Hello,

We supply rural distribution networks and need a 35 kV porcelain drop-out fuse cutout for lines and pole transformers. We expect to buy 2,000 single poles a year. Three hang side by side on a steel pole frame that leans out 10 to 20 degrees at the top.

When the fuse link melts, the fuse carrier must fall open by itself, even after years without attention, and leave a gap of at least 400 mm that can be seen from the ground. A lineman then lifts the carrier out, fits a new link and closes it, all with a hook stick. Our hooks need a 20 mm hole, and opening or closing should take no more than 100 N.

Ratings are 100 A at 50 Hz and 6.3 kA breaking. At the highest voltage of 36 kV the standards ask for 170 kV impulse, 70 kV power frequency, 320 mm of air from live metal to earth and 720 mm of creepage.

The line conductors can pull outward with 500 N at each end, and the contacts must stay made. One pole should weigh no more than 30 kg and, when closed, stand no more than 800 mm off the frame.

It has to fit:
- four M12 bolts on the frame, 760 mm apart lengthwise and 110 mm across
- conductor lugs with two 6.4 mm holes, 23 mm apart in line
- an earth lug with a 10.5 mm hole
- standard links 800 mm long, with a 19.0 ±0.3 mm button head 3 mm thick and a tail up to 5 mm, which may carry a steady pull of 44 N

Works cost should be about 130 euros. The maker is an ordinary line-hardware factory with presses, laser, brakes, welding, lathes and machining centres. It buys in forgings, all kinds of castings, mouldings, porcelain, composites, springs, plating and galvanising.

Regards,
Purchasing, network equipment

The designer's answer:

**What the brief asks of the structure**

Three demands shape the layout: 320 mm of air to earth, 500 N outward at each end, and a carrier that drops without help. The pull acts at the top of the insulators, so it bends whatever joins them and tries to draw the contacts apart. The drop has to overcome contact friction after the grease has aged, yet the link may carry only 44 N.

**Two posts on a steel base**

One long insulator held at its middle is the usual alternative. It needs 320 mm of air on each side of its band, so the porcelain alone passes 640 mm. Steel would still have to bridge the 760 mm bolt pattern. I choose two posts on two rails. Each porcelain is 414 mm long, and one shape serves both ends, which helps the cost.

The posts stand 596 mm apart and 432 mm high. The foot takes 37 mm and the cap 30 mm, leaving 365 mm between irons. Ten sheds reach alternately 27.5 and 23 mm from the core, and a rib under each lengthens the surface path.

**Rails that keep the contacts made**

A rolled channel with 45 mm flanges, enough to seat the feet, is 80 mm high and weighs 8.6 kg/m, or about 14 kg for two rails. Rails folded from 4 mm steel weigh just over 4 kg. The rolled pair would take the pole past 30 kg.

Each folded rail is 45 mm wide on top and 36 mm high, with an 18 mm lower lip. The pull puts 500 × 432 / 2 = 108 N m into each. With a second moment of about 58,000 mm⁴, each post leans 108,000 × 596 / (2 × 210,000 × 58,000) = 0.0026 rad. At the heights of hinge and latch that opens the contacts by about 3 mm. Without the lip it would be about 5 mm. The latch has 9.2 mm of engagement.

The foot bolts sit at the outer ends of their slots, so the pull cannot shift the posts.

**Holding the tube shut with a clip**

The upper contact is a 12 mm brass knob under the ferrule, held between two sprung copper jaws. A V seat grips it across the tube but lets it slide out lengthwise. Above the knob its flanks lean only 10°, so that a hook can free dry jaws. Below it they lean 30°, so that the empty jaws close on to the stop and meet the knob with their lead. Each jaw is 0.8 mm hard copper backed by 0.8 mm stainless strip, and presses with an estimated 22 N.

At a greased friction of 0.2, closing on the 10° lead takes about 2 × 22 × tan(10° + 11°) = 17 N, and pulling open takes as much. Dry, at a friction of 1.2, each takes 2 × 22 × tan(10° + 50°) = 76 N. With 30° above the knob too, opening would take about 250 N. Spreading the jaws adds a little to both. A steel stop between the jaws takes the slam, 0.5 mm past the seat.

**Letting go when the link melts**

The tube hangs on a brass toggle, which turns on trunnions in the hinge bracket. When the toggle folds by 45°, its pivot moves toward the hinge and draws the knob back about 16 mm, clear of the jaws.

Weight alone is not enough. Each jaw's 22 N becomes 23 N on its two flanks, so neglected jaws at a friction of 1.2 resist with 2 × 23 × 1.2 = 55 N, and the tube with its fittings weighs under 20 N. A torsion spring of 3 mm wire therefore folds the toggle. It gives 2.8 N m when set and 1.6 N m as the knob leaves. At that moment the pivot is 25 mm off the trunnion line, so the pull is 1,600 / 25 = 64 N, and the tube's weight adds to it.

If the link held the toggle directly, its tail would act about 20 mm from the pivot and carry 2,800 / 20 = 140 N. Instead a small flipper hooks over two arms of the tube's collar and takes the fold load. The link only holds the flipper, with an estimated 30 N. When the link melts, the flipper whips the tail out of the tube and frees the toggle.

**Ending the drop and lifting the carrier out**

The tube swings through 163°, until a loop on the collar lands on an iron rib of the hinge cap. A polyurethane buffer in the toggle softens the knock. The trunnions are 14 mm, with flats 10 mm apart, and pass the bracket's 12 mm slots only within 13° of a 145° swing. A closed carrier cannot lift out. In the recoil of a fault, the rim of the toggle's lifting eye meets the bracket's back after 0.8 mm.

**Current path and arc tube**

Both terminals are 30 × 2 mm copper, at 1.7 A/mm², rising to 3.3 in the lower one's neck. The two jaws share the current in the same direction, so a short circuit draws them together on the knob. At the hinge, six copper fingers on bronze backing press on the toggle's heel and follow it as it folds.

The tube is wound epoxy glass, 32 mm outside and 20 mm inside. Its fibre liner, with a 13 mm bore, gives off the gas that puts out the arc. The upper end is closed by a screwed cap and the lower end is open.

**Processes at 2,000 a year**

- **Rails:** slots laser cut in the flat, then folded and galvanised.
- **Porcelain:** extruded, turned green, glazed and fired. It strays by about 3 %, so it has no fits. Grout in undercut sockets takes up the difference in diameter and keys into grooves in the porcelain. The beds leave only 3 mm at each end, so the length must be held closer.
- **Feet and caps:** sand-cast malleable iron with 2° draft, machined only on seats and holes. One foot pattern serves both posts.
- **Sheet parts:** mostly laser cut and bent, which avoids dies at this volume and serves the cost aim. The hinge bracket is the exception. Its cheeks are about 90 mm high and only 50 mm apart, too deep for a brake, so it is formed in a die and its seam welded.
- **Toggle and ferrule:** investment-cast brass, since their bosses, eyes and arms point several ways. Bores and seats are machined.
- **Round parts:** turned from bar.

Links, bolts, nuts, washers, rivets and the E-clip are bought.

**Order of assembly**

1. Grout feet and caps to the porcelain in a jig.
2. Bolt the posts to the rails at the slots' outer ends.
3. Screw bracket, contact leaves and lower terminal to the hinge cap.
4. Build the latch on its support and bolt it to the latch cap.
5. Bond liner and ferrule to the tube, and slide the collar on to wet epoxy.
6. Pin the flipper to the toggle, then bolt the toggle and its spring into the collar. This draws the legs in by 0.6 mm until they bear on the pivot bush, so the band clamps while the toggle stays free.
7. Fit link and cap, clamp the tail, grease the contacts and hang the carrier.

**Check against the brief**

- **Air to earth, 320 mm:** met, about 360 mm from the lowest terminal bolt to the foot.
- **Creepage, 720 mm:** met on the drawn profile, about 840 mm. The 3 % firing spread leaves room.
- **Impulse, power frequency, 6.3 kA breaking, temperature rise at 100 A:** to be tested.
- **Open gap, 400 mm:** met, over 450 mm.
- **Line pull, 500 N:** met by calculation, about 3 mm of the 9.2 mm engagement.
- **Mass, 30 kg:** met, about 23 kg.
- **Height off the frame when closed, 800 mm:** met, 713 mm to the top of the pull ring.
- **Hook force, 100 N:** met by calculation with greased contacts, where the jaws take 17 N, but not shown with dry ones. At a friction of 1.2 the jaws take 76 N, and spreading them, the hinge fingers and the carrier's weight add an estimated 15 N. That makes 91 N, too near the limit for an estimate, and dry copper can rub harder. The added forces have to be worked out before release, and both states tested. The gentle flanks hold the knob more weakly in a fault's recoil, which must be tested too.
- **20 mm hook hole:** met, 22 mm in the lifting eye and 28 mm in the pull ring.
- **Frame, lugs and link sizes:** met. The rails' 14 mm slots are 760 mm apart lengthwise and 110 mm across. Each terminal has two M6 bolts 23 mm apart, and the earth stud is M10. A 19.3 mm button passes the cap's M22 × 1.5 thread, the clamp takes 5 mm tails, and an 800 mm link leaves about 190 mm beyond the tube for flipper and clamp.
- **Frame leaning 10 to 20°:** met, the closed tube then leans out 18 to 28°, within the 15 to 30° it is drawn for.
- **Link pull, 44 N:** to be tested, estimated at 30 N.
- **Dropping after years of neglect:** missed once the grease has dried out, and to be tested with greased contacts. At a friction of 1.2 the jaws take 55 of the spring's 64 N as the knob leaves. The start of the fold is harder: the hinge fingers rub on the toggle's heel with 6 × 8 × 1.2 = 58 N, about 57 mm from the trunnions. That takes 3.3 N m, of which the fingers' own push gives back about 0.9 N m. The jaws, with the pivot only 8 mm off the trunnion line, take another 55 × 0.008 = 0.4 N m, so the spring's 2.8 N m is used up. Clean dry copper can exceed 1.2, so contact grease is part of the design, but it can dry out in those years. Still to be worked out is a toggle spring that frees jaws and fingers without it, in thicker wire and with room for that on the drum. The link's pull rises with it: the estimated 30 N would reach 44 N at 2.8 × 44 / 30 = 4.1 N m, so the flipper's levers may have to change as well.
- **Works cost, 130 euros:** not costed. The shared porcelain and foot, the folded rails and the sheet parts without dies serve it.

Two weak spots remain. The hinge fingers have only 6 × 4 × 0.8 = 19 mm² of copper, about 5 A/mm². The fingers lie between heavy parts that draw off their heat, but this stays open until their temperature at 100 A has been worked out and tested. Thicker copper would take a set, so if they run too hot they must become wider, and the bracket with them. And only the jaws keep the carrier shut: there is no lock, so for safe work the carrier must be taken away. Greased, they hold it with only 17 N. At the knob, the leaning carrier's weight takes about 5 N of this and a wind of 34 m/s from behind about 9 N, so the hold in wind and after a hard closing must be tested too. If it falls short, the latch needs a catch that still lets the knob slide out lengthwise.

**Carriers that could stick in dry jaws**

The model that follows still has the weaker spring. That holds up its release: a carrier that stays up after its link melts can burn.

design.py (build123d, millimetres) builds the pieces and their assembly, and ends with product, the parts list, where each made piece names the folder of its shop programs. Its other words: bodies: what moves as one, the first standing still; joins: how the copies of a body hold; joints: a tree, each at 0 in the pose drawn; after: joints that move first; holds_by: the pair that keeps a setting, or hand, or load; stops: copies that meet at the end of a range; springs: their two ends; cables: drawn only; order: each copy with the way it comes from, and how far; show: about six seconds of the product at work; stands: false if it is held, hung or bolted down; mounted: what a wall, door or bench holds; tube: a soft hose that may be pinched shut; bends: pressed aside as the other moves; yearly: how many are made in a year; spec: the ratings, loads, sizes and flows of such a product; turn: leaves its place by turning; tools: tool points with their payload. Part 1 of 2:

FILE: design.py
"""35 kV two-post drop-out fuse cutout: one pole, closed, standing on its base.

In service the rails are bolted to a pole frame, hinge lowest, with the tube leaning out by 15 to 30 degrees.
"""
from math import acos, atan2, cos, degrees, hypot, radians, sin, sqrt, tan

from build123d import *


# Base
RAIL_L, RAIL_W, RAIL_H, RAIL_T, BASE_W = 800, 45, 36, 4, 160
RAIL_LIP = 18  # with this lower flange the rated line pull parts the contacts by only 3 mm
RAIL_BREAK = 0.3  # on the flanges' long edges, by which the cutout is carried
POST_X, POST_H = 298, 432
MOUNT_X, MOUNT_Y, MOUNT_SLOT, FOOT_SLOT = 380, 55, (22, 14), (27, 11)  # M12 to the pole frame, M10 to the feet
EARTH_Z, EARTH_L = 18, 25  # M10 earth stud behind the hinge post
EAR_X, EAR_Y, EAR_D, EAR_H, FLANGE_T = 46, 57, 26, 10, 7
FOOT_D, FOOT_H, FOOT_BORE, DRAFT = 106, 37, 90, 2

# Posts; heights are above the rails
CORE_D, NECK_D, NECK_Z, BED, FLOOR = 76, 65, 356, 3, 6  # cement bed and socket floor
UNDERCUT, KEY_Z, KEY_W, KEY_DEPTH = 2, 10, 9, 2.5  # the cement locks into undercut sockets and grooves in the porcelain
SHEDS, SHED_Z, SHED_PITCH, SHED_REACH, SHED_RIM, SHED_ROOT = 10, 86, 29.5, (27.5, 23), 7.5, 10
DRIP_IN, DRIP_RIB = 13, [(-4.5, -4.6, 2), (-2.5, -8.5, 2.5), (2.5, -8.5, 2.5), (4.5, -4.2, 2)]  # a rib under each shed brings the creepage over 800
CAP_D, CAP_H, CAP_BORE, CAP_PARTING = 85, 30, 74, -7.8
ARM_AT, ARM_L, ARM_W, ARM_T, ARM_DROOP, ARM_HOLES = (38, 1.5), 48, 28, 9.5, 11, (15, 38)
HINGE_ARM_AT, LOWER_Y = (33, 2.5), 23  # the lower terminal lies to one side, clear of the falling tube
PAD_X, PAD_L, PAD_W, PAD_H, PAD_PITCH = 2, 44, 40, 9, (26, 23)
PAD_TAP = 10  # blind M6 threads
ANVIL_AT, ANVIL_R, ANVIL_W, ANVIL_SLOPE = (52, -2), 10, 12, 24  # the collar's loop lands on this rib, which ends the drop
LUG_W, LUG_H, LUG_T, LUG_SEAT_D, LUG_BOLT_Z = 36, 37, 8.5, 18, -53
STRIP_W, STRIP_T, STRIP_END, STRIP_KNEE = 30, 2, 56, -14  # the terminals take M6 lugs; 1.7 A/mm2 at 100 A, 3.3 in the lower one's neck

# Hinge; places are from the trunnions' axis
HINGE_X, HINGE_Z, SLOPE = -312, 541, 7.7
BRACKET_W, BRACKET_T, EYE_D, SLOT_W = 56, 3, 14.8, 12
BACK_AT, BACK_L, BACK_LEAN = (52, -46), 75, 16
FLOOR_X = (-10, 39)
LEAF_T, BACKING_T, LEAF_R, LEAF_W, LEAF_OVER = 0.8, 1, 4, 44, 25
# Six fingers press with 8 N each, against a lift of 3 N at 15.8 kA peak; eye and flipper pass through the gap
FINGERS, FINGER_SLIT, FINGER_ROOT, LEAF_GAP = 3, 0.8, 8, 17

# Carrier; x runs along the tube from the trunnions' axis
AXIS_Z, TUBE_X, TUBE_D, TUBE_BORE, BORE, SPIGOT_D, GLUE = 42, 12, 32, 20, 13, 28, 0.1
COLLAR_X, COLLAR_L, COLLAR_T, COLLAR_GAP, COLLAR_LOOP, COLLAR_WRAP, CLOSE_FIT = 34, 34, 2, 12, (7, 10), (-50, 61), 6.4
DRAW = 0.6  # the bolt draws the legs in by this much, until they bear on the bush
PIVOT_AT, HEEL_AT, FLIP_AT = (34, 8), (54, -4), (-17, 7)
CATCH_AT, CATCH_LAP = (-10.5, 17), 2.5  # the flipper hooks over the collar's arms, which leaves about 30 N on the link
TOGGLE_T, TRUNNION_D, TRUNNION_L, HUB_D, HUB_L, HEEL_D, BUSH_D, SIDE_PLAY = 10, 14, 68, 18, 49, 12, 10, 0.6
TRUNNION_FLATS, LIFT_OUT = 10, 145  # the flats pass the slots only within 13 degrees of this swing
LIFT_AT, LIFT_D, LIFT_BORE = (45, -19), 32, 22  # eye for the hook stick; in recoil its rim bears on the bracket's back
BUFFER_AT, BUFFER_X, BUFFER_TRAVEL = (20, 9.5), 15, 12  # degrees that the buffer can give before the collar's arms meet the hub
DOVETAIL = [(-2.5, 0), (-3.5, -3), (3.5, -3), (2.5, 0)]
TAIL_AT, TAIL_DEPTH, TAIL_D, TAIL_SQUEEZED, CUP_D, CUP_T = (15, -15), 17, 3, 2, 20, 1.5  # the clamp takes tails up to 5
FLIP_T, FLIP_BACK, FLIP_L, FLIP_HEEL, FLIP_LEAN = 1.5, 9, 31, 6, 14
PIN_D, PIN_HEAD_Y, PIN_HEAD, PIN_GROOVE, PIN_END = 5, 20.5, (10, 1.5), (4, 0.8), 2
DRUM_D, DRUM_L, DRUM_FLANGE, DRUM_BORE, DRUM_FLOOR = 24, 14.5, (31, 1), 17, 3
WIRE, COIL_R, COILS, COIL_PITCH, SPRING_LEG, SPRING_TAIL, SPRING_HOOK, HOOK_R = 1.4, 4, 6, 1.6, 18, 13, 10, 3
# Toggle spring: 2.8 N m when set and 1.6 as the knob leaves, enough for dry jaws at a friction of 1.2, with little left for dry hinge fingers
FOLD_WIRE, FOLD_R, FOLD_COILS, FOLD_PITCH, FOLD_TAIL, FOLD_HOOK, FOLD_HOOK_R, ANCHOR_AT = 3, 14.5, 3, 3.1, 28, 24, 5, (8, 18.5)
FERRULE_X, FERRULE_L, FERRULE_D, SOCKET_L, THREAD_D, THREAD_P, THREAD_L = 560, 40, 36, 34, 22, 1.5, 21  # socket and M22 x 1.5
SHOULDER_L, RELIEF_W, RELIEF_D = 2, 3, 19.6
RING_D, RING_BORE, BLADE_T, SET_X, SET_ANGLE = 40, 28, 6, 11, 35
KNOB_X, KNOB_L, KNOB_D, KNOB_Z = 593, 16, 12, -12
NUT_D, NUT_L, NUT_DEPTH, NUT_FLATS, BUTTON_D, BUTTON_T = 30, 26, 19, 27, 19, 3  # takes the standard 19 mm button head
NUT_CROWN, NUT_RIM, NUT_RELIEF = 5, 5, (22.5, 4)
FOLD, FLIP, PLAY = 45, 50, 0.08
# Degrees by which the springs are set beyond where they sit; of a pair, the copper strip's and its backing spring's. Each jaw has 22 N
LEAF_FREE, JAW_FREE, COIL_FREE, FOLD_FREE = (5, 13), (1, 11), 65, 74

# Latch; places are from the support's outer top corner, square to the tube
LATCH_AT, SUPPORT_W, SUPPORT_H, SUPPORT_L, SUPPORT_T = (617, -80), 50, 76, 35, 4
JAW_W, JAW_HOLE_Y, FLARE, JAW_H, GUIDE_H = 30, 8, 45, 97, 108
SEAT_ANGLES, SEAT_LIPS = (30, 10), (-8, 6.5)  # below and above the knob: steep to close on the stop when empty, gentle to let a hook free dry jaws
LEAD_ANGLE, LEAD_H = 10, 18  # the knob spreads the jaws on this gentle slope
STOP_T, STOP_L, STOP_FOOT, STOP_GAP = 5, 27, 20, 0.5  # closing stop
PLATE_X, PLATE_W, PLATE_H, PLATE_T, TAB_Y, TAB_Z, TAB_W, TAB_L = 1, 44, 72, 2.5, 20, 55.5, 13, 16
HORN_T, HORN_W, HORN_TIP, RIVET_Y, RIVET_Z, RIVET_HOLE = 1.5, 34, 14, 8, 28, 4.2

# Fasteners
CLEAR = {6: 6.6, 8: 9, 10: 11}
HEXAGON = {6: (10, 4, 5.2), 8: (13, 5.3, 6.8), 10: (16, 6.4, 8.4)}  # across flats, head, nut
WASHER = {6: (6.4, 14, 1.5), 8: (8.4, 18, 2), 10: (10.5, 20, 2)}  # M6 and M8: DIN 6796 conical, pressed flat; M10: ISO 7089
WAVE = 0.5

# Worked out from the above
TOP_Z = RAIL_H + POST_H
PAD_Z = TOP_Z + PAD_H - HINGE_Z
LEAF_Z = PAD_Z + BRACKET_T + BACKING_T
STRIP_Z = LEAF_Z + LEAF_T
PLATE_Z = 2 * LEAF_T + STRIP_T
CORNERS = ((1, 1), (-1, 1), (-1, -1), (1, -1))
JAW_HOLES = [(-JAW_W / 2, y) for y in (-JAW_HOLE_Y, JAW_HOLE_Y)]
PAD_HOLES = [(i * PAD_PITCH[0] / 2 - PAD_X, j * PAD_PITCH[1] / 2) for i, j in CORNERS]
HINGE_HOLES = [(-x - POST_X - HINGE_X, y) for x, y in PAD_HOLES]
EARS = [(i * EAR_X, j * EAR_Y) for i, j in CORNERS]
FOOT_SLOTS = [i * (POST_X + j * EAR_X - (FOOT_SLOT[0] - FOOT_SLOT[1]) / 2) for i in (-1, 1) for j in (-1, 1)]
TUBE_L = FERRULE_X + SOCKET_L - TUBE_X
BUTTON_X = FERRULE_X + FERRULE_L + THREAD_L
BUSH_L = COLLAR_GAP - DRAW
BOSS_L = BUSH_L - SIDE_PLAY
FLIP_W = BUSH_L + 2 * FLIP_T
COLLAR_W = COLLAR_GAP + 2 * COLLAR_T
LOOP_Z = AXIS_Z + TUBE_D / 2 + COLLAR_LOOP[1] + COLLAR_T
PIN_GRIP = PIN_HEAD_Y + FLIP_W / 2 + 0.2
LOW = (Align.CENTER, Align.CENTER, Align.MIN)
HIGH = (Align.CENTER, Align.CENTER, Align.MAX)


def at(point, y=0):
    return Pos(point[0], y, point[1])


OVER, NEAR, ALONG = Rot(180, 0, 0), Rot(90, 0, 0), Rot(0, 90, 0)
FOOT_MOUTH, CAP_MOUTH = Pos(0, 0, FOOT_H), Pos(0, 0, -CAP_H) * OVER
EARTH = Pos(-POST_X, BASE_W / 2, EARTH_Z) * NEAR * OVER
HINGE = Pos(HINGE_X, 0, HINGE_Z)
BACK = at(BACK_AT) * Rot(0, BACK_LEAN, 0)
CARRIER = HINGE * Rot(0, -SLOPE, 0)
LATCH = CARRIER * at(LATCH_AT)
FLIPPER = CARRIER * at(FLIP_AT) * Rot(0, FLIP_LEAN, 0)
HINGE_CAP, LATCH_CAP = Pos(-POST_X, 0, TOP_Z) * Rot(0, 0, 180), Pos(POST_X, 0, TOP_Z)
HINGE_ARM, LATCH_ARM = at(HINGE_ARM_AT, LOWER_Y) * Rot(0, ARM_DROOP, 0), at(ARM_AT)
ANVIL = (CARRIER.inverse() * HINGE_CAP * at(ANVIL_AT)).position
SWING = round(degrees(atan2(-ANVIL.X, ANVIL.Z) + acos((LOOP_Z + ANVIL_R) / ANVIL.length)), 1)
LUG = LATCH_CAP.inverse() * LATCH * Pos(-SUPPORT_T, 0, LUG_BOLT_Z) * ALONG
RIVETS = [Pos(PLATE_X, y, RIVET_Z) * ALONG * OVER for y in (-RIVET_Y, RIVET_Y)]
SET_SCREW = Pos(SET_X, 0, 0) * Rot(SET_ANGLE, 0, 0) * Pos(0, 0, SPIGOT_D / 2)


def band(points, thickness, radius, side=Side.LEFT):
    """Section of a bent strip that has one face on the points."""
    with BuildSketch() as section:
        with BuildLine():
            FilletPolyline(points, radius=radius)
            offset(amount=thickness, side=side)
        make_face()
    return section.sketch


def outline(*corners):
    """Polygon of corners (x, y) or (x, y, radius)."""
    with BuildSketch() as shape:
        Polygon([c[:2] for c in corners], align=None)
        for x, y, radius in (c for c in corners if len(c) == 3):
            fillet(shape.vertices().sort_by_distance((x, y, 0))[0], radius)
    return shape.sketch


def seen_from(frame, place):
    """Side view of a place in another frame."""
    point = (frame.inverse() * place).position
    return point.X, point.Z


def make_rail(raw=False):
    side = BASE_W / 2
    with BuildPart() as rail:
        with BuildSketch(Plane.YZ):
            add(band([(side - RAIL_LIP, 0), (side, 0), (side, RAIL_H), (side - RAIL_W, RAIL_H)], RAIL_T, 2 * RAIL_T))
        extrude(amount=RAIL_L / 2, both=True)
        if not raw:
            chamfer(rail.faces().filter_by(Plane.XZ).sort_by(Axis.Y)[:2].edges().filter_by(Axis.X), RAIL_BREAK)
        with BuildSketch(Plane.XY.offset(RAIL_H)):
            with Locations((-MOUNT_X, MOUNT_Y), (MOUNT_X, MOUNT_Y)):
                SlotOverall(*MOUNT_SLOT)
            with Locations([(x, EAR_Y) for x in FOOT_SLOTS]):  # the slots' outer ends place the posts, so line pull can't shift them
                SlotOverall(*FOOT_SLOT)
        extrude(amount=-RAIL_T, mode=Mode.SUBTRACT)
    return rail.part


def make_earth_rail():
    with BuildPart() as rail:
        add(make_rail())
        with Locations(EARTH):
            Hole(CLEAR[10] / 2)
    return rail.part


def socket(bore, depth):
    """The cored room for the porcelain and its cement; the mouth is at z = 0."""
    with BuildPart() as room:
        Cone(bore / 2 + depth * tan(radians(UNDERCUT)), bore / 2, depth, align=HIGH)
        fillet(room.edges().sort_by(Axis.Z)[0], 3)
    return room.part


def make_foot(stock=0):
    """With stock: the raw casting."""
    with BuildPart() as foot:
        with BuildSketch() as flange:
            Circle(FOOT_D / 2 + 6)
            Rectangle(2 * EAR_X + 12, 2 * EAR_Y + 14)
            with Locations(EARS):
                Circle(EAR_D / 2 + 1)
            fillet([v for v in flange.vertices() if hypot(v.X, v.Y) < hypot(EAR_X, EAR_Y) and abs(v.Y) > 35], 8)
        extrude(amount=FLANGE_T, taper=DRAFT)
        if stock:
            extrude(flange.sketch, -stock, taper=DRAFT)
        with BuildSketch():
            Circle(FOOT_D / 2)
        extrude(amount=FOOT_H, taper=DRAFT)
        fillet(foot.faces().filter_by(Plane.XY).sort_by(Axis.Z)[-2].inner_wires()[0].edges(), 4)
        with BuildSketch(Plane.XY.offset(FLANGE_T)):
            with Locations(EARS):
                Circle(EAR_D / 2)
        extrude(amount=EAR_H - FLANGE_T + stock, taper=20)
        add(FOOT_MOUTH * socket(FOOT_BORE, FOOT_H - FLOOR), mode=Mode.SUBTRACT)
        if not stock:
            with Locations(EARS):
                Hole(CLEAR[10] / 2)
    return foot.part


def keyed_end(d, z, inward=1):
    """Corners of the porcelain's grooved end, from the axis outward."""
    corners = ((d / 2, 0, 2), (d / 2, KEY_Z - KEY_W / 2, 3), (d / 2 - KEY_DEPTH, KEY_Z, 4), (d / 2, KEY_Z + KEY_W / 2, 3))
    return [(0, z)] + [(r, z + inward * rise, radius) for r, rise, radius in corners]


def make_insulator():
    bottom, top = FLOOR + BED, POST_H - FLOOR - BED
    with BuildPart() as insulator:
        with BuildSketch(Plane.XZ) as half:
            add(outline(*keyed_end(CORE_D, bottom), (CORE_D / 2, SHED_Z), (NECK_D / 2, NECK_Z), *keyed_end(NECK_D, top, -1)[::-1]))
            for i in range(SHEDS):
                z = SHED_Z + i * SHED_PITCH
                core = (CORE_D + (NECK_D - CORE_D) * (z - SHED_Z) / (NECK_Z - SHED_Z)) / 2
                reach = SHED_REACH[i % 2]
                lip = 0 if i % 2 else 2  # the large sheds have a raised rim
                rib = [(reach - DRIP_IN + x, y, radius) for x, y, radius in DRIP_RIB]
                with Locations((core, z)):
                    add(outline((-2, -SHED_ROOT / 2), *rib, (reach, -SHED_RIM / 2, 3.6), (reach, SHED_RIM / 2 + lip, 3.6),
                                *([(reach - 6, SHED_RIM / 2 + lip, 4), (reach - 10, SHED_RIM / 2, 6)] if lip else []), (-2, SHED_ROOT / 2)))
                fillet([v for v in half.vertices() if abs(v.X - core) < 1 and abs(v.Y - z) < SHED_ROOT], 3)
        revolve(axis=Axis.Z)
    return insulator.part


def cement(bore, core, depth):
    """Grout in a socket whose mouth is at z = 0, trowelled to a slope that sheds rain."""
    with BuildPart() as joint:
        with BuildSketch(Plane.XZ):
            add(outline((0, -depth), (bore / 2 + depth * tan(radians(UNDERCUT)), -depth, 3), (bore / 2, 0), (bore / 2 + 3, 0),
                        (bore / 2 + 2.5, 2), (core / 2 + 2, 5), (core / 2, 5), *keyed_end(core, BED - depth)[::-1]))
        revolve(axis=Axis.Z)
    return joint.part


def make_foot_cement():
    return cement(FOOT_BORE, CORE_D, FOOT_H - FLOOR)


def make_cap_cement():
    return cement(CAP_BORE, NECK_D, CAP_H - FLOOR)


def post_cap(arm, reach, y0, y1):
    """Cup with a terminal arm toward +x, from y0 to y1 across, whose root reaches back over it; its top is at z = 0."""
    root, tip, toe, knee = (seen_from(Pos(), arm * at(p)) for p in ((-reach - 3, 0), (ARM_L + 5, 0), (ARM_L + 5, -ARM_T), (8, -ARM_T)))
    with BuildPart() as cap:
        with BuildSketch(Plane.XY.offset(CAP_PARTING)):
            with Locations(((arm * Pos(ARM_L, 0, 0)).position.X, y0)):
                RectangleRounded(ARM_L + reach, y1 - y0, 5, align=(Align.MAX, Align.MIN))
        extrude(amount=15, both=True, taper=DRAFT)
        with BuildSketch(Plane.XZ):
            Polygon(root, (root[0], knee[1]), knee, toe, tip, align=None)
        extrude(amount=CAP_D, both=True, mode=Mode.INTERSECT)
        with BuildSketch(Plane.XZ):
            slant = tan(radians(DRAFT))
            add(outline((0, 0), (0, -CAP_H), (CAP_D / 2 - (CAP_H + CAP_PARTING) * slant, -CAP_H, 1), (CAP_D / 2, CAP_PARTING),
                        (CAP_D / 2 + CAP_PARTING * slant, 0, 1.5)))
        revolve(axis=Axis.Z)
        add(CAP_MOUTH * socket(CAP_BORE, CAP_H - FLOOR), mode=Mode.SUBTRACT)
    return cap.part


def make_hinge_cap(stock=0):
    """With stock: the raw casting."""
    with BuildPart() as pad:
        Cylinder(CAP_BORE / 2, FLOOR / 2, align=HIGH)
        with BuildSketch():
            with Locations((-PAD_X, 0)):
                RectangleRounded(PAD_L, PAD_W, 5)
        extrude(amount=PAD_H + stock, taper=DRAFT)
        fillet(pad.edges().filter_by_position(Axis.Z, 0, 0).filter_by(lambda edge: edge.length < PAD_L), 2)
    with BuildPart() as cap:
        with BuildSketch(Plane.XY.offset(CAP_PARTING)):
            with Locations((ANVIL_AT[0], 0)):
                Rectangle(5 * ANVIL_R, ANVIL_W)
        extrude(amount=2 * ANVIL_R, taper=DRAFT)
        with BuildSketch(Plane.XZ):
            with Locations(Pos(*ANVIL_AT) * Rot(0, 0, -ANVIL_SLOPE) * Pos(2 * ANVIL_R, 0)):
                SlotCenterToCenter(4 * ANVIL_R, 2 * ANVIL_R)
        extrude(amount=ANVIL_W, both=True, mode=Mode.INTERSECT)
        add(post_cap(HINGE_ARM, 20, -ANVIL_W / 2 - 2, LOWER_Y + ARM_W / 2))
        add(pad.part)
        if not stock:
            with Locations([(x, y, PAD_H) for x, y in PAD_HOLES]):
                Hole(3, PAD_TAP)
                Hole(2.5, PAD_TAP + 2)
            with Locations([HINGE_ARM * Pos(x, 0, 0) for x in ARM_HOLES]):
                Hole(CLEAR[6] / 2, ARM_T)
    return cap.part


def make_latch_cap(raw=False):
    with BuildPart() as cap:
        with BuildSketch(Plane.YZ):
            add(outline((-LUG_W / 2, 0), (LUG_W / 2, 0), (LUG_W / 2 - 2, LUG_H, 5), (2 - LUG_W / 2, LUG_H, 5)))
        extrude(amount=20)
        split(bisect_by=Plane(LUG), keep=Keep.BOTTOM)
        split(bisect_by=Plane(Pos(1, 0, 0) * Rot(0, 90 + DRAFT, 0)))
        add(post_cap(LATCH_ARM, 12, -ARM_W / 2, ARM_W / 2))
        fillet(cap.edges().sort_by_distance((1, 0, 0))[0], 4)
        if not raw:
            with Locations(LUG):
                Hole(CLEAR[8] / 2, 2 * LUG_T)
            with Locations(LUG * Pos(0, 0, -LUG_T)):
                Cylinder(LUG_SEAT_D / 2, LUG_T, align=HIGH, mode=Mode.SUBTRACT)
            with Locations([LATCH_ARM * Pos(x, 0, 0) for x in ARM_HOLES]):
                Hole(CLEAR[6] / 2, ARM_T)
    return cap.part


def cheek(side, beyond):
    """One side of the hinge bracket, with its hooked slot."""
    front, back = FLOOR_X
    edge = [seen_from(Pos(), BACK * Pos(x, 0, z)) for x, z in ((-2, 0), (beyond, 0), (beyond, BACK_L), (-2, BACK_L))]
    slot = [seen_from(HINGE, CARRIER * Pos(x, 0, z * SLOT_W / 2)) for x, z in ((38, -1), (0, -1), (0, 1), (17, 1))]
    with BuildPart() as half:
        with BuildSketch(Plane.YZ):
            add(band([(side * BRACKET_W / 2, 30), (side * BRACKET_W / 2, PAD_Z), (0, PAD_Z)], BRACKET_T, 2 * BRACKET_T,
                     Side.LEFT if side < 0 else Side.RIGHT))
        extrude(amount=100, both=True)
        with BuildSketch(Plane.XZ):
            add(outline((front, PAD_Z), (back, PAD_Z), (back, edge[0][1], 8), *edge, (44, 25, 3), (*slot[0], 8), *slot[1:3], (*slot[3], 2),
                        (16, 24, 3), (-24, 23, 14), (front, PAD_Z + 7)))
            Circle(EYE_D / 2, mode=Mode.SUBTRACT)
        extrude(amount=BRACKET_W, both=True, mode=Mode.INTERSECT)
    return half.part


def make_hinge_bracket():
    side = BRACKET_W / 2
    with BuildPart() as bracket:
        add([cheek(-1, 0), cheek(1, BRACKET_T - 0.5)])
        with BuildSketch(Plane(BACK)):  # the back; its seam with the rear cheek is welded over a gauge
            add(band([(-1, -side), (2 * BRACKET_T, -side), (2 * BRACKET_T, side)], BRACKET_T, 2 * BRACKET_T))
        extrude(amount=BACK_L)
        with Locations(HINGE_HOLES):
            Hole(CLEAR[6] / 2)
    return bracket.part


def hinge_leaf(side, thickness, over):
    """One of two nested strips whose fingers lean on the toggle's heel, and follow it until the knob is out."""
    heel = at(seen_from(HINGE, CARRIER * at(HEEL_AT))) * Rot(0, BACK_LEAN, 0)
    x, z = seen_from(Pos(), heel * Pos(HEEL_D / 2 + LEAF_T, 0, over))
    root = (x - (z - LEAF_Z) * tan(radians(BACK_LEAN)), LEAF_Z)
    pitch = ((LEAF_W - LEAF_GAP) / 2 + FINGER_SLIT) / FINGERS
    with BuildPart() as leaf:
        with BuildSketch(Plane.XZ):
            add(band([(FLOOR_X[0] + 2, LEAF_Z), root, (x, z)], thickness, LEAF_R, side))
        extrude(amount=LEAF_W / 2, both=True)
        with BuildSketch(Plane(at(root) * Rot(0, BACK_LEAN - 90, 0) * Pos(FINGER_ROOT + BACK_L, 0))):
            SlotOverall(2 * BACK_L, LEAF_GAP)
            with Locations([(0, i * ((LEAF_GAP - FINGER_SLIT) / 2 + k * pitch)) for i in (-1, 1) for k in range(1, FINGERS)]):
                SlotOverall(2 * BACK_L, FINGER_SLIT)
        extrude(amount=2 * LEAF_T, both=True, mode=Mode.SUBTRACT)
        with Locations(HINGE_HOLES):
            Hole(CLEAR[6] / 2)
    return leaf.part


def make_hinge_contact():
    return hinge_leaf(Side.LEFT, LEAF_T, LEAF_OVER)


def make_backing_leaf():
    return hinge_leaf(Side.RIGHT, BACKING_T, LEAF_OVER - 2)


def make_lower_terminal():
    arm = HINGE.inverse() * HINGE_CAP * HINGE_ARM
    front, back = FLOOR_X
    path = [seen_from(Pos(), arm * Pos(x, 0, 0)) for x in (STRIP_END, 4)] + [(STRIP_KNEE, STRIP_Z), (front - 1, STRIP_Z)]
    inner, outer = STRIP_W / 2 - LOWER_Y, LEAF_W / 2 + 1
    with BuildPart() as terminal:
        with BuildSketch(Plane.XZ.offset(LOWER_Y)):
            add(band(path, STRIP_T, (2 * STRIP_T, STRIP_T)))
        extrude(amount=STRIP_W / 2, both=True)
        with BuildSketch(Plane.XY.offset(STRIP_Z)):
            add(outline((front - 1, inner), (front - 1, -outer), (back - 2, -outer, 2), (back - 2, outer, 2), (front + 2, outer, 2), (front + 2, inner, 2)))
        extrude(amount=STRIP_T)
        with Locations(HINGE_HOLES, [arm * Pos(x, 0, 0) for x in ARM_HOLES]):
            Hole(CLEAR[6] / 2)
    return terminal.part


def make_upper_terminal():
    arm = LATCH.inverse() * LATCH_CAP * LATCH_ARM
    x, z = seen_from(Pos(), arm * Pos(STRIP_END, 0, 0))
    path = [(x, z), (0, z + x * tan(radians(SLOPE))), (0, 2 * LEAF_T), (2 - SUPPORT_L, 2 * LEAF_T)]
    with BuildPart() as terminal:
        with BuildSketch(Plane.XZ):
            add(band(path, STRIP_T, (2 * STRIP_T, STRIP_T), Side.RIGHT))
        extrude(amount=STRIP_W / 2, both=True)
        with Locations(JAW_HOLES, [arm * Pos(x, 0, 0) for x in ARM_HOLES]):
            Hole(CLEAR[6] / 2, 10)
        with Locations(Pos(0, 0, LUG_BOLT_Z) * ALONG):
            Hole(CLEAR[8] / 2, 10)
    return terminal.part


def make_latch_support(raw=False):
    with BuildPart() as support:
        with BuildSketch(Plane.XZ):
            add(band([(0, -SUPPORT_H), (0, 0), (-SUPPORT_L, 0)], SUPPORT_T, 2 * SUPPORT_T))
        extrude(amount=SUPPORT_W / 2, both=True)
        if not raw:
            with Locations(JAW_HOLES):
                Hole(CLEAR[6] / 2)
        with Locations(Pos(0, 0, LUG_BOLT_Z) * ALONG):
            Hole(CLEAR[8] / 2)
    return support.part


def jaw(side, height, tip):
    """One of two nested strips: a V seat holds the knob across the tube and lets it slide out along it."""
    z = KNOB_Z - LATCH_AT[1]
    low, high = [((KNOB_D / 2 + LEAF_T) / cos(radians(a)), tan(radians(a))) for a in SEAT_ANGLES]  # each flank's y at the knob's height, and its slope
    throat, lip = [(y - abs(dz) * slope, z + dz) for (y, slope), dz in zip((low, high), SEAT_LIPS)]
    drop = (low[0] - high[0]) / (low[1] + high[1])  # the flanks meet this far below the knob's axis
    seat = (high[0] + drop * high[1], z - drop)
    lead = (lip[0] + LEAD_H * tan(radians(LEAD_ANGLE)), lip[1] + LEAD_H)
    with BuildPart() as strip:
        with BuildSketch(Plane.YZ):
            add(band([(0.2, LEAF_T), (25, LEAF_T), (22, 41), throat, seat, lip, lead,
                      (lead[0] + (height - lead[1]) * tan(radians(FLARE)), height)], LEAF_T, LEAF_R, side))
        extrude(amount=JAW_W / 2, both=True)
        with BuildSketch(Plane.XZ):
            Polygon((0, 0), (JAW_W / 2, 0), (JAW_W / 2, 8), (JAW_W / 2 - 2, 36), (tip / 2, 73), (tip / 2, height + 2), (0, height + 2), align=None)
            mirror(about=Plane.YZ)
        extrude(amount=SUPPORT_W, both=True, mode=Mode.INTERSECT)
        with Locations((-JAW_W / 2, 0), (JAW_W / 2, 0)):  # room for the terminal's bend
            Box(2 * STRIP_T, STRIP_W + 2, 6 * LEAF_T, mode=Mode.SUBTRACT)
        with Locations((0, JAW_HOLE_Y)):
            Hole(CLEAR[6] / 2, 5)
    return strip.part


def make_contact_jaw():
    return jaw(Side.LEFT, JAW_H, 23)


def make_jaw_spring():
    return jaw(Side.RIGHT, GUIDE_H, 20)


def make_back_plate():
    back = PLATE_X + PLATE_T
    with BuildPart() as plate:
        with BuildSketch(Plane.YZ.offset(PLATE_X)):
            add(outline((-PLATE_W / 2, 11, 2), (PLATE_W / 2, 11, 2), (PLATE_W / 2, PLATE_H, 4), (-PLATE_W / 2, PLATE_H, 4)))
            with Locations((-PLATE_W / 2, TAB_Z), (PLATE_W / 2, TAB_Z)):  # bend reliefs
                Rectangle(PLATE_W - 2 * TAB_Y + 5 * PLATE_T, TAB_W + 2 * PLATE_T, mode=Mode.SUBTRACT)
        extrude(amount=PLATE_T)
        with BuildSketch(Plane.XY.offset(TAB_Z)):  # the tabs back a jaw that is struck from the side
            add(band([(back, 1), (back, TAB_Y), (PLATE_X - TAB_L, TAB_Y)], PLATE_T, 2 * PLATE_T))
            mirror(about=Plane.XZ)
        extrude(amount=TAB_W / 2, both=True)
        with BuildSketch(Plane.XZ):  # foot
            add(band([(3 - SUPPORT_L, PLATE_Z), (back, PLATE_Z), (back, 12)], PLATE_T, 2 * PLATE_T))
        extrude(amount=HORN_W / 2, both=True)
        with Locations(JAW_HOLES):
            Hole(CLEAR[6] / 2, 10)
        with Locations(RIVETS):
            Hole(RIVET_HOLE / 2)
    return plate.part


def make_closing_stop():  # the knob lands on it, the empty jaws rest on its sides, and its foot keeps the bolts' heads from turning
    foot, top = PLATE_Z + PLATE_T, KNOB_Z - LATCH_AT[1] - KNOB_D / 2 - STOP_GAP
    with BuildPart() as stop:
        with BuildSketch():
            add(outline((-STOP_FOOT, foot), (PLATE_X, foot, 2 * PLATE_T), (PLATE_X, top), (-STOP_L, top, 2), (-STOP_L, top - 8, 5), (-STOP_FOOT, top - 20, 5)))
        extrude(amount=STOP_T)
    return stop.part


def make_horn():
    back = PLATE_X + PLATE_T
    with BuildPart() as horn:
        with BuildSketch(Plane.XZ):
            add(band([(back, RIVET_Z - 10), (back, 46), (20, 83), (26, 117), (54, 128)], HORN_T, 9, Side.RIGHT))
        extrude(amount=HORN_W / 2, both=True)
        with BuildSketch(Plane.YZ):
            Polygon((0, 0), (HORN_W / 2, 0), (HORN_W / 2, 85), (HORN_TIP / 2, 112), (HORN_TIP / 2, 135), (0, 135), align=None)
            mirror(about=Plane.YZ)
        extrude(amount=60, mode=Mode.INTERSECT)
        with Locations(RIVETS):
            Hole(RIVET_HOLE / 2)
    return horn.part


def make_fuse_tube():
    with BuildPart() as tube:
        Cylinder(TUBE_D / 2, TUBE_L - SOCKET_L, align=LOW)
        Cylinder(SPIGOT_D / 2, TUBE_L, align=LOW)
        Hole(TUBE_BORE / 2)
    return tube.part


def make_liner():
    with BuildPart() as liner:
        Cylinder(TUBE_BORE / 2 - GLUE / 2, TUBE_L, align=LOW)
        Hole(BORE / 2)
    return liner.part


def make_ferrule(stock=0):
    """Along x from its mouth. With stock: the raw casting."""
    knob = (KNOB_X - FERRULE_X, KNOB_Z - AXIS_Z)
    r, neck, shoulder, end = FERRULE_D / 2, THREAD_D / 2, FERRULE_L + SHOULDER_L, FERRULE_L + THREAD_L
    turned = [(end, neck - 1), (end - 1, neck), (shoulder + RELIEF_W, neck), (shoulder + RELIEF_W, RELIEF_D / 2), (shoulder, RELIEF_D / 2)]
    cast = [(end + stock, neck + stock), (shoulder + stock, neck + stock)]
    with BuildPart() as ferrule:
        with Locations(at(knob) * ALONG):
            Cylinder(KNOB_D / 2, KNOB_L)
        fillet(ferrule.edges().filter_by(GeomType.CIRCLE), 1.5)
        with BuildSketch(Plane.XZ):
            Polygon((knob[0] - 5, knob[1]), (knob[0] + 5, knob[1]), (FERRULE_L - 1, -12), (FERRULE_L - 16, -12), align=None)
            with Locations((4.5, 0.5 - r)):
                Circle(4.2)
            with Locations((FERRULE_L / 2, r + RING_BORE / 2 + 1)):  # pull ring for the hook stick
                Circle(RING_D / 2)
                Circle(RING_BORE / 2, mode=Mode.SUBTRACT)
        extrude(amount=BLADE_T / 2, both=True)
        fillet(ferrule.edges().filter_by(GeomType.CIRCLE).filter_by(lambda e: e.radius > 10), 2)
        with BuildSketch():
            add(outline((0, 0), (end + stock, 0), *(cast if stock else turned), (shoulder + stock, neck + 2), (FERRULE_L, neck + 2, 0.6),
                        (FERRULE_L, r, 3), (5, r, 0.6), (4.5, r + 2, 1.5), (0, r + 2, 1.5)))
        revolve(axis=Axis.X)
        with Locations(ALONG):
            Hole(SPIGOT_D / 2 + GLUE, SOCKET_L)
        if not stock:
            with Locations(ALONG):
                Hole(BORE / 2)
            with Locations(SET_SCREW):  # M4
                Hole(2, 5)
    return ferrule.part


def make_fuse_cap():
    with BuildPart() as cap:
        Cylinder(NUT_D / 2, NUT_L, align=LOW)
        fillet(cap.edges().sort_by(Axis.Z)[-1], NUT_CROWN)
        Hole(THREAD_D / 2, NUT_DEPTH)
        with Locations((0, 0, NUT_DEPTH)):  # thread relief
            Cylinder(NUT_RELIEF[0] / 2, NUT_RELIEF[1], align=HIGH, mode=Mode.SUBTRACT)
        with Locations([(0, i * (NUT_FLATS / 2 + 5), NUT_RIM) for i in (-1, 1)]):
            Box(NUT_D, 10, NUT_L, align=LOW, mode=Mode.SUBTRACT)
    return cap.part


def make_collar():
    """A band with a loop on top; its legs carry the toggle's pivot, and their arms reach under the flipper's hooks."""
    r, gap, loop = TUBE_D / 2, COLLAR_GAP / 2, COLLAR_LOOP[0] / 2
    low, high = (radians(a) for a in COLLAR_WRAP)
    apex = r / cos((high - low) / 2)
    half = [(gap, -2 * AXIS_Z), (gap, (r - gap * cos(low)) / sin(low)), (apex * cos((low + high) / 2), apex * sin((low + high) / 2)),
            (loop, (r - loop * cos(high)) / sin(high)), (loop, r + COLLAR_LOOP[1])]
    radii = [2 * COLLAR_T, r, 2 * COLLAR_T, 2.4]
    left, right, (tip, seat) = COLLAR_X - COLLAR_L / 2, COLLAR_X + COLLAR_L / 2, CATCH_AT
    with BuildPart() as collar:
        with BuildSketch(Plane.YZ):
            with Locations((0, AXIS_Z)):
                add(band(half + [(-y, z) for y, z in reversed(half)], COLLAR_T, radii + radii[::-1], Side.RIGHT))
        extrude(amount=right, both=True)
        with BuildSketch(Plane.XZ):  # arms
            add(outline((right, LOOP_Z), (left, LOOP_Z), (left, 22.5, 1), (-4, 22.5, 4), (tip + CATCH_LAP + 1, seat, 0.5), (tip, seat, 0.5), (tip, 12, 1),
                        (left, 12, 4), (22, -2, 8), (42, -2, 8), (46, 16, 4), (right, 22, 2)))
            with Locations(Pos(*PIVOT_AT) * Rot(0, 0, -BUFFER_TRAVEL) * Pos(-PIVOT_AT[0], -PIVOT_AT[1])):
                Circle(HUB_D / 2, mode=Mode.SUBTRACT)
        extrude(amount=TUBE_D, both=True, mode=Mode.INTERSECT)
        for place, d in ((PIVOT_AT, CLOSE_FIT), (ANCHOR_AT, FOLD_WIRE + 0.3)):
            with Locations(at(place) * NEAR):
                Hole(d / 2)
    return collar.part


def toggle_web():
    """Side view of the toggle, with the lifting eye and the buffer's dovetail."""
    with BuildSketch() as web:
        add(outline((FLIP_AT[0], 2), (0, TAIL_AT[1], 8), (LIFT_AT[0], TAIL_AT[1]), HEEL_AT, (42, BUFFER_AT[1]), (FLIP_AT[0], BUFFER_AT[1])))
        with Locations(PIVOT_AT):
            Circle(0.8 * BUSH_D)
        with Locations(LIFT_AT):
            Circle(LIFT_D / 2)
            Circle(LIFT_BORE / 2, mode=Mode.SUBTRACT)
        with Locations(BUFFER_AT):
            Polygon(DOVETAIL, align=None, mode=Mode.SUBTRACT)
    return web.sketch


def make_toggle(raw=False):
    with BuildPart() as toggle:
        for place, d, length in (((0, 0), HUB_D, HUB_L), (HEEL_AT, HEEL_D, LEAF_W + 3)):
            with Locations(at(place) * NEAR):
                Cylinder(d / 2, length)
            chamfer(toggle.edges(Select.LAST).filter_by(GeomType.CIRCLE), d / 10)  # lead-in between the cheeks
        with BuildSketch(Plane.XZ):
            Circle(TRUNNION_D / 2)
            Rectangle(2 * TRUNNION_D, TRUNNION_FLATS, rotation=-LIFT_OUT, mode=Mode.INTERSECT)
        extrude(amount=TRUNNION_L / 2, both=True)
        with BuildSketch(Plane.XZ):
            add(toggle_web())
        extrude(amount=TOGGLE_T / 2, both=True)
        with BuildSketch(Plane.XZ):  # the flipper's two stops
            with Locations(Pos(*FLIP_AT) * Rot(0, 0, -FLIP_LEAN)):
                add(outline((FLIP_T - FLIP_BACK, 4), (0, 0), (-2, 14, 2), (FLIP_T - FLIP_BACK, 14, 1)))
            with Locations(Pos(*FLIP_AT) * Rot(0, 0, FLIP - FLIP_LEAN)):
                add(outline((-FLIP_BACK - 1, -FLIP_HEEL), (-FLIP_BACK - 1, -FLIP_HEEL - 4, 2), (2, -24), (4, -FLIP_HEEL)))
        extrude(amount=4, both=True)
        for place, d in ((PIVOT_AT, 1.5 * BUSH_D), (FLIP_AT, PIN_D + 6)):
            with Locations(at(place) * NEAR):
                Cylinder(d / 2, BOSS_L)
        with Locations(at(TAIL_AT)):  # seat for the link's tail
            Cone(CUP_D / 2, CUP_D / 2 - 2, 6, align=LOW)
        if not raw:
            with Locations(at(PIVOT_AT) * NEAR):
                Hole(BUSH_D / 2)
            with Locations(at(FLIP_AT) * NEAR):
                Hole(PIN_D / 2)
            with Locations(at(TAIL_AT) * Pos(0, 0, TAIL_DEPTH / 2)):  # M6
                Hole(3, TAIL_DEPTH / 2)
    return toggle.part


def make_buffer():  # the tube strikes one end as the toggle folds, and the other at the end of the drop
    top = AXIS_Z - TUBE_D / 2
    folded = [seen_from(Pos(), at(PIVOT_AT) * Rot(0, FOLD, 0) * Pos(x, 0, z)) for x, z in ((13, 2), (13, top - PIVOT_AT[1]), (5, top - PIVOT_AT[1]))]
    with BuildPart() as buffer:
        with BuildSketch():
            add(outline((BUFFER_X, 0), *folded, (41, top - 2.5, 10), (PIVOT_AT[0] - 5, top), (BUFFER_X, top, 2)))
            add(toggle_web(), mode=Mode.SUBTRACT)
        extrude(amount=TOGGLE_T)
    return buffer.part


def make_pivot_bush():  # takes the bolt's whole force between the collar's legs, so that the toggle stays free
    with BuildPart() as bush:
        Cylinder((BUSH_D - PLAY) / 2, BUSH_L, align=LOW)
        Hole(CLOSE_FIT / 2)
    return bush.part


def make_spring_drum():  # carries the toggle spring; the pivot's nut lies inside it
    with BuildPart() as drum:
        Cylinder(DRUM_D / 2, DRUM_L, align=LOW)
        with Locations(up(DRUM_L)):
            Cylinder(DRUM_FLANGE[0] / 2, DRUM_FLANGE[1], align=LOW)
        with Locations(up(DRUM_L + DRUM_FLANGE[1])):
            CounterBoreHole(CLOSE_FIT / 2, DRUM_BORE / 2, DRUM_L + DRUM_FLANGE[1] - DRUM_FLOOR)
    return drum.part


def make_flipper():
    hook = [seen_from(FLIPPER, CARRIER * at(CATCH_AT) * Pos(x, 0, 0)) for x in (-1.5, CATCH_LAP)]
    with BuildPart() as flipper:
        with BuildSketch():
            add(band([(8, FLIP_W / 2), (-FLIP_BACK, FLIP_W / 2), (-FLIP_BACK, -FLIP_W / 2), (8, -FLIP_W / 2)], FLIP_T, 2 * FLIP_T))
        extrude(amount=FLIP_L, both=True)
        with BuildSketch(Plane.XZ):
            add(outline((-FLIP_BACK, -FLIP_HEEL), (4.6, -FLIP_HEEL, 5), (4.6, 2, 4), (*hook[0], 0.8), hook[1], (hook[1][0], 15, 1.5), (0, 18.5, 2),
                        (0, FLIP_L, 2), (-FLIP_BACK, FLIP_L)))
        extrude(amount=FLIP_W, both=True, mode=Mode.INTERSECT)
        with Locations(NEAR):
            Hole(PIN_D / 2 + 0.1)
        with Locations(Pos(0, 0, FLIP_L) * ALONG):  # notch for the link's tail
            Hole(3)
    return flipper.part


def make_flipper_pin():
    with BuildPart() as pin:
        Cylinder((PIN_D - PLAY) / 2, PIN_GRIP + PIN_GROOVE[1] + PIN_END, align=LOW)
        chamfer(pin.edges().sort_by(Axis.Z)[-1], 0.5)
        Cylinder(PIN_HEAD[0] / 2, PIN_HEAD[1], align=HIGH)
        with Locations((0, 0, PIN_GRIP)):  # groove for DIN 6799 size 4
            Cylinder(PIN_D, PIN_GROOVE[1], align=LOW, mode=Mode.SUBTRACT)
            Cylinder(PIN_GROOVE[0] / 2, PIN_GROOVE[1], align=LOW)
    return pin.part


# The flipper spring's legs, as angles round its coil: one is hooked over the flipper's edge, one lies on the toggle's hub
HOOK_ANGLE = degrees(acos(WIRE / 2 / hypot(COIL_R, SPRING_LEG + HOOK_R)) + atan2(SPRING_LEG + HOOK_R, COIL_R))
HUB_ANGLE = FLIP_LEAN + degrees(atan2(-FLIP_AT[1], -FLIP_AT[0]) - acos((COIL_R + (HUB_D + WIRE) / 2) / hypot(*FLIP_AT)))
COIL_TURN = 360 * COILS + (HUB_ANGLE - HOOK_ANGLE) % 360
# The toggle spring's legs: one is hooked through the collar's arms, one lies on the toggle's hub
ANCHOR = Vector(ANCHOR_AT) - Vector(PIVOT_AT)
ANCHOR_ANGLE, FOLD_LEG = degrees(atan2(ANCHOR.Y, ANCHOR.X) - acos(FOLD_R / ANCHOR.length)), sqrt(ANCHOR.length ** 2 - FOLD_R ** 2)
PUSH_ANGLE = degrees(atan2(-PIVOT_AT[1], -PIVOT_AT[0]) + acos((FOLD_R + (HUB_D + FOLD_WIRE) / 2) / hypot(*PIVOT_AT)))
FOLD_TURN = 360 * FOLD_COILS + (ANCHOR_ANGLE - PUSH_ANGLE) % 360


def torsion_spring(wire, radius, pitch, turn, reach, hook, bend, tail):
    """A hook along z, a leg, a coil that starts on the x axis and winds anticlockwise toward -z, and a straight tail."""
    with BuildPart() as spring:
        with BuildLine() as path:
            FilletPolyline((radius, -reach, hook), (radius, -reach, 0), (radius, 0, 0), radius=bend)
            coil = Helix(pitch, pitch * turn / 360, radius, direction=(0, 0, -1), lefthand=True, mode=Mode.PRIVATE)
            coil = coil.rotate(Axis.Z, -degrees(atan2((coil @ 0).Y, (coil @ 0).X)))
            add(coil)
            PolarLine(coil @ 1, tail, turn + 90)
        with BuildSketch(Plane((radius, -reach, hook))):
            Circle(wire / 2)
        sweep(path=path.wire())
    return spring.part


def make_flipper_spring():
    return torsion_spring(WIRE, COIL_R, COIL_PITCH, COIL_TURN, SPRING_LEG + HOOK_R, SPRING_HOOK + HOOK_R, HOOK_R, SPRING_TAIL)


def make_toggle_spring():  # folds the freed toggle, which drags the knob out of the jaws
    return torsion_spring(FOLD_WIRE, FOLD_R, FOLD_PITCH, FOLD_TURN, FOLD_LEG, -FOLD_HOOK - FOLD_HOOK_R, FOLD_HOOK_R, FOLD_TAIL)


def make_fuse_link():  # button, element in its sleeve, and the tail as far as the tube's mouth
    with BuildPart() as link:
        Cylinder(BUTTON_D / 2, BUTTON_T, align=LOW)
        Cylinder(5, 150, align=HIGH)
        Cylinder(TAIL_D / 2, BUTTON_X - TUBE_X, align=HIGH)
    return link.part


def make_link_tail():  # the tail's end, wrapped round the tail screw and squeezed flat
    with BuildPart() as tail:
        with BuildSketch(Plane.XZ):
            with Locations((5, TAIL_SQUEEZED / 2)):
                SlotOverall(3.8, TAIL_SQUEEZED)
        revolve(axis=Axis.Z, revolution_arc=330)
    return tail.part


def hexagon(flats, height):
    with BuildPart() as head:
        Cylinder(flats * 0.58, height, align=LOW)
        chamfer(head.edges().filter_by(GeomType.CIRCLE), flats * 0.07)
        with BuildSketch():
            RegularPolygon(flats / 2, 6, major_radius=False)
        extrude(amount=height, mode=Mode.INTERSECT)
    return head.part


def make_bolt(d, length):
    with BuildPart() as bolt:
        Cylinder(d / 2, length, align=HIGH)
        chamfer(bolt.edges().sort_by(Axis.Z)[0], 0.6)
        add(hexagon(*HEXAGON[d][:2]))
    return bolt.part


def make_nut(d, locking=False):
    with BuildPart() as nut:
        add(hexagon(*HEXAGON[d][::2]))
        if locking:
            with Locations(up(HEXAGON[d][2])):
                Cone(4.7, 4, 1.8, align=LOW)
        Hole(d / 2)
    return nut.part


def make_washer(d, thickness=None):
    with BuildPart() as washer:
        Cylinder(WASHER[d][1] / 2, thickness or WASHER[d][2], align=LOW)
        Hole(WASHER[d][0] / 2)
    return washer.part


def make_tail_washer():  # its rim keeps the tail from squeezing out
    with BuildPart() as washer:
        Cylinder(CUP_D / 2, 2 * CUP_T, align=LOW)
        fillet(washer.edges().sort_by(Axis.Z)[0], CUP_T)
        with Locations(up(2 * CUP_T)):
            CounterBoreHole(CLOSE_FIT / 2, CUP_D / 2 - CUP_T, CUP_T)
    return washer.part


def make_set_screw():
    with BuildPart() as screw:
        Cylinder(2, 8, align=HIGH)
        with BuildSketch():
            RegularPolygon(1, 6, major_radius=False)
        extrude(amount=-3, mode=Mode.SUBTRACT)
    return screw.part


def make_rivet():
    grip = PLATE_T + HORN_T
    with BuildPart() as rivet:
        with BuildSketch(Plane.XZ):
            add(outline((0, -grip - 2.4), (3.5, -grip - 2.4, 2.3), (3.5, -grip), (2, -grip), (2, 0), (3.5, 0), (3.5, 2.4, 2.3), (0, 2.4)))
        revolve(axis=Axis.Z)
    return rivet.part


def make_e_clip():
    with BuildPart() as clip:
        with BuildSketch():
            Circle(4.5)
            Circle(PIN_GROOVE[0] / 2, mode=Mode.SUBTRACT)
            Rectangle(5, 3.3, align=(Align.MIN, Align.CENTER), mode=Mode.SUBTRACT)
        extrude(amount=0.7)
    return clip.part


def on_axis(x):
    return CARRIER * Pos(x, 0, AXIS_Z) * ALONG


def up(z):
    return Pos(0, 0, z)

if __name__ == "__main__":
    foot, insulator, foot_cement, cap_cement = make_foot(), make_insulator(), make_foot_cement(), make_cap_cement()
    posts = [Pos(x, 0, RAIL_H) for x in (-POST_X, POST_X)]
    ears = [post * Pos(*ear) for post in posts for ear in EARS]
    jaws = [LATCH * Pos(-JAW_W / 2, 0, 0) * Rot(0, 0, turn) for turn in (180, 0)]
    # Seats of the washers
    lowers, uppers = ([arm * Pos(x, 0, STRIP_T) for x in ARM_HOLES] for arm in (HINGE_CAP * HINGE_ARM, LATCH_CAP * LATCH_ARM))
    stacks = [LATCH * Pos(*hole, -SUPPORT_T) * OVER for hole in JAW_HOLES]
    tail = CARRIER * at(TAIL_AT) * OVER * up(TAIL_SQUEEZED + CUP_T)
    hinges = [HINGE * Pos(*hole, STRIP_Z + STRIP_T) for hole in HINGE_HOLES]
    lug = LATCH_CAP * LUG * up(SUPPORT_T + STRIP_T)
    rails = [ear * up(-RAIL_T - WASHER[10][2]) * OVER for ear in ears] + [EARTH * up(WASHER[10][2])]
    on_washer, under_arm = up(WASHER[6][2]), up(-STRIP_T - ARM_T) * OVER
    pin = FLIPPER * Pos(0, PIN_HEAD_Y, 0) * NEAR
    drum = CARRIER * at(PIVOT_AT, COLLAR_W / 2) * NEAR * OVER
    assembly = Compound(children=[
        Rot(0, 0, 180) * make_rail(),  # Rail-1
        Pos() * make_earth_rail(),  # Earth rail-1
        *[post * foot for post in posts],  # Foot
        *[post * FOOT_MOUTH * foot_cement for post in posts],  # Foot cement
        *[post * insulator for post in posts],  # Insulator
        *[post * up(POST_H) * CAP_MOUTH * cap_cement for post in posts],  # Cap cement
        HINGE_CAP * make_hinge_cap(),  # Hinge cap-1
        LATCH_CAP * make_latch_cap(),  # Latch cap-1
        HINGE * make_hinge_bracket(),  # Hinge bracket-1
        HINGE * make_backing_leaf(),  # Backing leaf-1
        HINGE * make_hinge_contact(),  # Hinge contact-1
        HINGE * make_lower_terminal(),  # Lower terminal-1
        LATCH * make_latch_support(),  # Latch support-1
        *[place * make_jaw_spring() for place in jaws],  # Jaw spring
        *[place * make_contact_jaw() for place in jaws],  # Contact jaw
        LATCH * make_upper_terminal(),  # Upper terminal-1
        LATCH * make_back_plate(),  # Back plate-1
        LATCH * Pos(0, STOP_T / 2, 0) * NEAR * make_closing_stop(),  # Closing stop-1
        LATCH * make_horn(),  # Horn-1
        on_axis(TUBE_X) * make_fuse_tube(),  # Fuse tube-1
        on_axis(TUBE_X) * make_liner(),  # Liner-1
        CARRIER * Pos(FERRULE_X, 0, AXIS_Z) * make_ferrule(),  # Ferrule-1
        on_axis(BUTTON_X) * make_fuse_link(),  # Fuse link-1
        on_axis(BUTTON_X + BUTTON_T - NUT_DEPTH) * make_fuse_cap(),  # Fuse cap-1
        CARRIER * make_collar(),  # Collar-1
        CARRIER * make_toggle(),  # Toggle-1
        CARRIER * at(PIVOT_AT, BUSH_L / 2) * NEAR * make_pivot_bush(),  # Pivot bush-1
        FLIPPER * make_flipper(),  # Flipper-1
        pin * make_flipper_pin(),  # Flipper pin-1
        FLIPPER * Pos(0, FLIP_W / 2 + WIRE, 0) * NEAR * Rot(0, 0, HOOK_ANGLE) * make_flipper_spring(),  # Flipper spring-1
        CARRIER * Pos(0, TOGGLE_T / 2, 0) * NEAR * make_buffer(),  # Buffer-1
        drum * make_spring_drum(),  # Spring drum-1
        drum * up(DRUM_L - FOLD_PITCH / 2) * Rot(0, 0, -ANCHOR_ANGLE) * make_toggle_spring(),  # Toggle spring-1
        pin * up(PIN_GRIP + 0.05) * make_e_clip(),  # E-clip-1
        CARRIER * Pos(FERRULE_X, 0, AXIS_Z) * SET_SCREW * up(8) * make_set_screw(),  # Set screw-1
        CARRIER * at(TAIL_AT) * OVER * make_link_tail(),  # Link tail-1
        tail * OVER * make_tail_washer(),  # Tail washer-1
        tail * on_washer * make_bolt(6, 16),  # Tail screw-1
        drum * up(-COLLAR_W) * OVER * make_bolt(6, 30),  # Collar bolt-1
        drum * up(DRUM_FLOOR) * make_nut(6, True),  # Lock nut-1
        *[ear * up(EAR_H) * make_bolt(10, 30) for ear in ears],  # Foot bolt
        EARTH * up(-RAIL_T) * OVER * make_bolt(10, EARTH_L),  # Earth stud-1
        *[seat * OVER * make_washer(10) for seat in rails],  # Washer M10
        *[seat * make_washer(10, WAVE) for seat in rails],  # Spring washer M10
        *[seat * up(WAVE) * make_nut(10) for seat in rails],  # Nut M10
        *[seat * make_washer(6) for seat in lowers + uppers + stacks + [tail] + hinges],  # Conical washer M6
        *[seat * on_washer * make_bolt(6, 30) for seat in lowers],  # Terminal bolt
        *[seat * under_arm * make_bolt(6, 30) for seat in uppers],  # Terminal stud
        *[LATCH * Pos(*hole, PLATE_Z + PLATE_T) * make_bolt(6, 20) for hole in JAW_HOLES],  # Jaw bolt
        *[seat * make_nut(6) for seat in [seat * under_arm for seat in lowers] + [seat * on_washer for seat in uppers + stacks]],  # Nut M6
        *[seat * on_washer * make_bolt(6, 16) for seat in hinges],  # Hinge bolt
        lug * make_washer(8),  # Conical washer M8-1
        lug * up(WASHER[8][2]) * make_bolt(8, 25),  # Lug bolt-1
        LATCH_CAP * LUG * up(-LUG_T) * OVER * make_nut(8),  # Nut M8-1
        *[LATCH * seat * make_rivet() for seat in RIVETS],  # Rivet
    ])


def point(place):
    return [round(v, 3) for v in place.position]


def way(place, length=1):
    """The z axis of a place."""
    return [round(v * length, 5) for v in place.z_axis.direction]


def copies(name, *numbers):
    return [f"{name}-{n}" for n in numbers]


def put(names, direction, travel=40):
    return {"put": [names] if isinstance(names, str) else names, "from": direction, "travel": travel}


def made(name, material, finish, **more):
    return {name: {"folder": name.lower().replace(" ", "_"), "material": material, "finish": finish, **more}}


def post_steps(n, cap):
    return {"group": f"post {n}", "steps": [
        {"put": [f"Foot-{n}"]}, put(f"Insulator-{n}", UP), {"put": [f"Foot cement-{n}"], "in_place": "poured"},
        put(cap, UP), {"put": [f"Cap cement-{n}"], "in_place": "poured"}]}  # the cap is grouted with the post upside down in its jig


UP, DOWN, FRONT, REAR = [0, 0, 1], [0, 0, -1], [0, -1, 0], [0, 1, 0]
OUT, IN, ABOVE, BELOW = way(on_axis(0)), way(on_axis(0), -1), way(CARRIER), way(CARRIER, -1)
LINK = "expulsion fuse link 35 kV 25 A type K, 19 mm button head, flexible tail, 800 long"  # bore and notch take links up to 100 A
STEEL, S355, IRON, GREY, COPPER = "mild steel S235", "structural steel S355", "malleable iron", "#5d666b paint", "copper ETP"

product = {
    "name": "35 kV porcelain drop-out fuse cutout",
    "yearly": 2000,
    "pieces": {
        **made("Rail", STEEL, "zinc steel"),
        **made("Earth rail", STEEL, "zinc steel"),
        **made("Foot", IRON, GREY),
        **made("Foot cement", "cement", "cement"),
        **made("Insulator", "porcelain", "#4a211e plastic"),  # brown glaze
        **made("Cap cement", "cement", "cement"),
        **made("Hinge cap", IRON, GREY),
        **made("Latch cap", IRON, GREY),
        **made("Hinge bracket", S355, "zinc steel"),
        **made("Backing leaf", "phosphor bronze", "phosphor bronze"),  # CuSn8, spring-hard
        **made("Hinge contact", COPPER, "copper", flexible=True),  # rolled hard
        **made("Lower terminal", COPPER, "copper"),
        **made("Latch support", S355, "zinc steel"),
        **made("Jaw spring", "stainless spring steel 301", "stainless steel", flexible=True),
        **made("Contact jaw", COPPER, "copper", flexible=True),  # rolled hard
        **made("Upper terminal", COPPER, "copper"),
        **made("Back plate", S355, "zinc steel"),
        **made("Closing stop", S355, "zinc steel"),
        **made("Horn", "stainless spring steel 301", "stainless steel"),
        **made("Fuse tube", "insulation winding", "#b39c3c paint"),  # epoxy glass cloth
        **made("Liner", "insulation winding", "#8a4a3a plastic"),  # bare vulcanised fibre
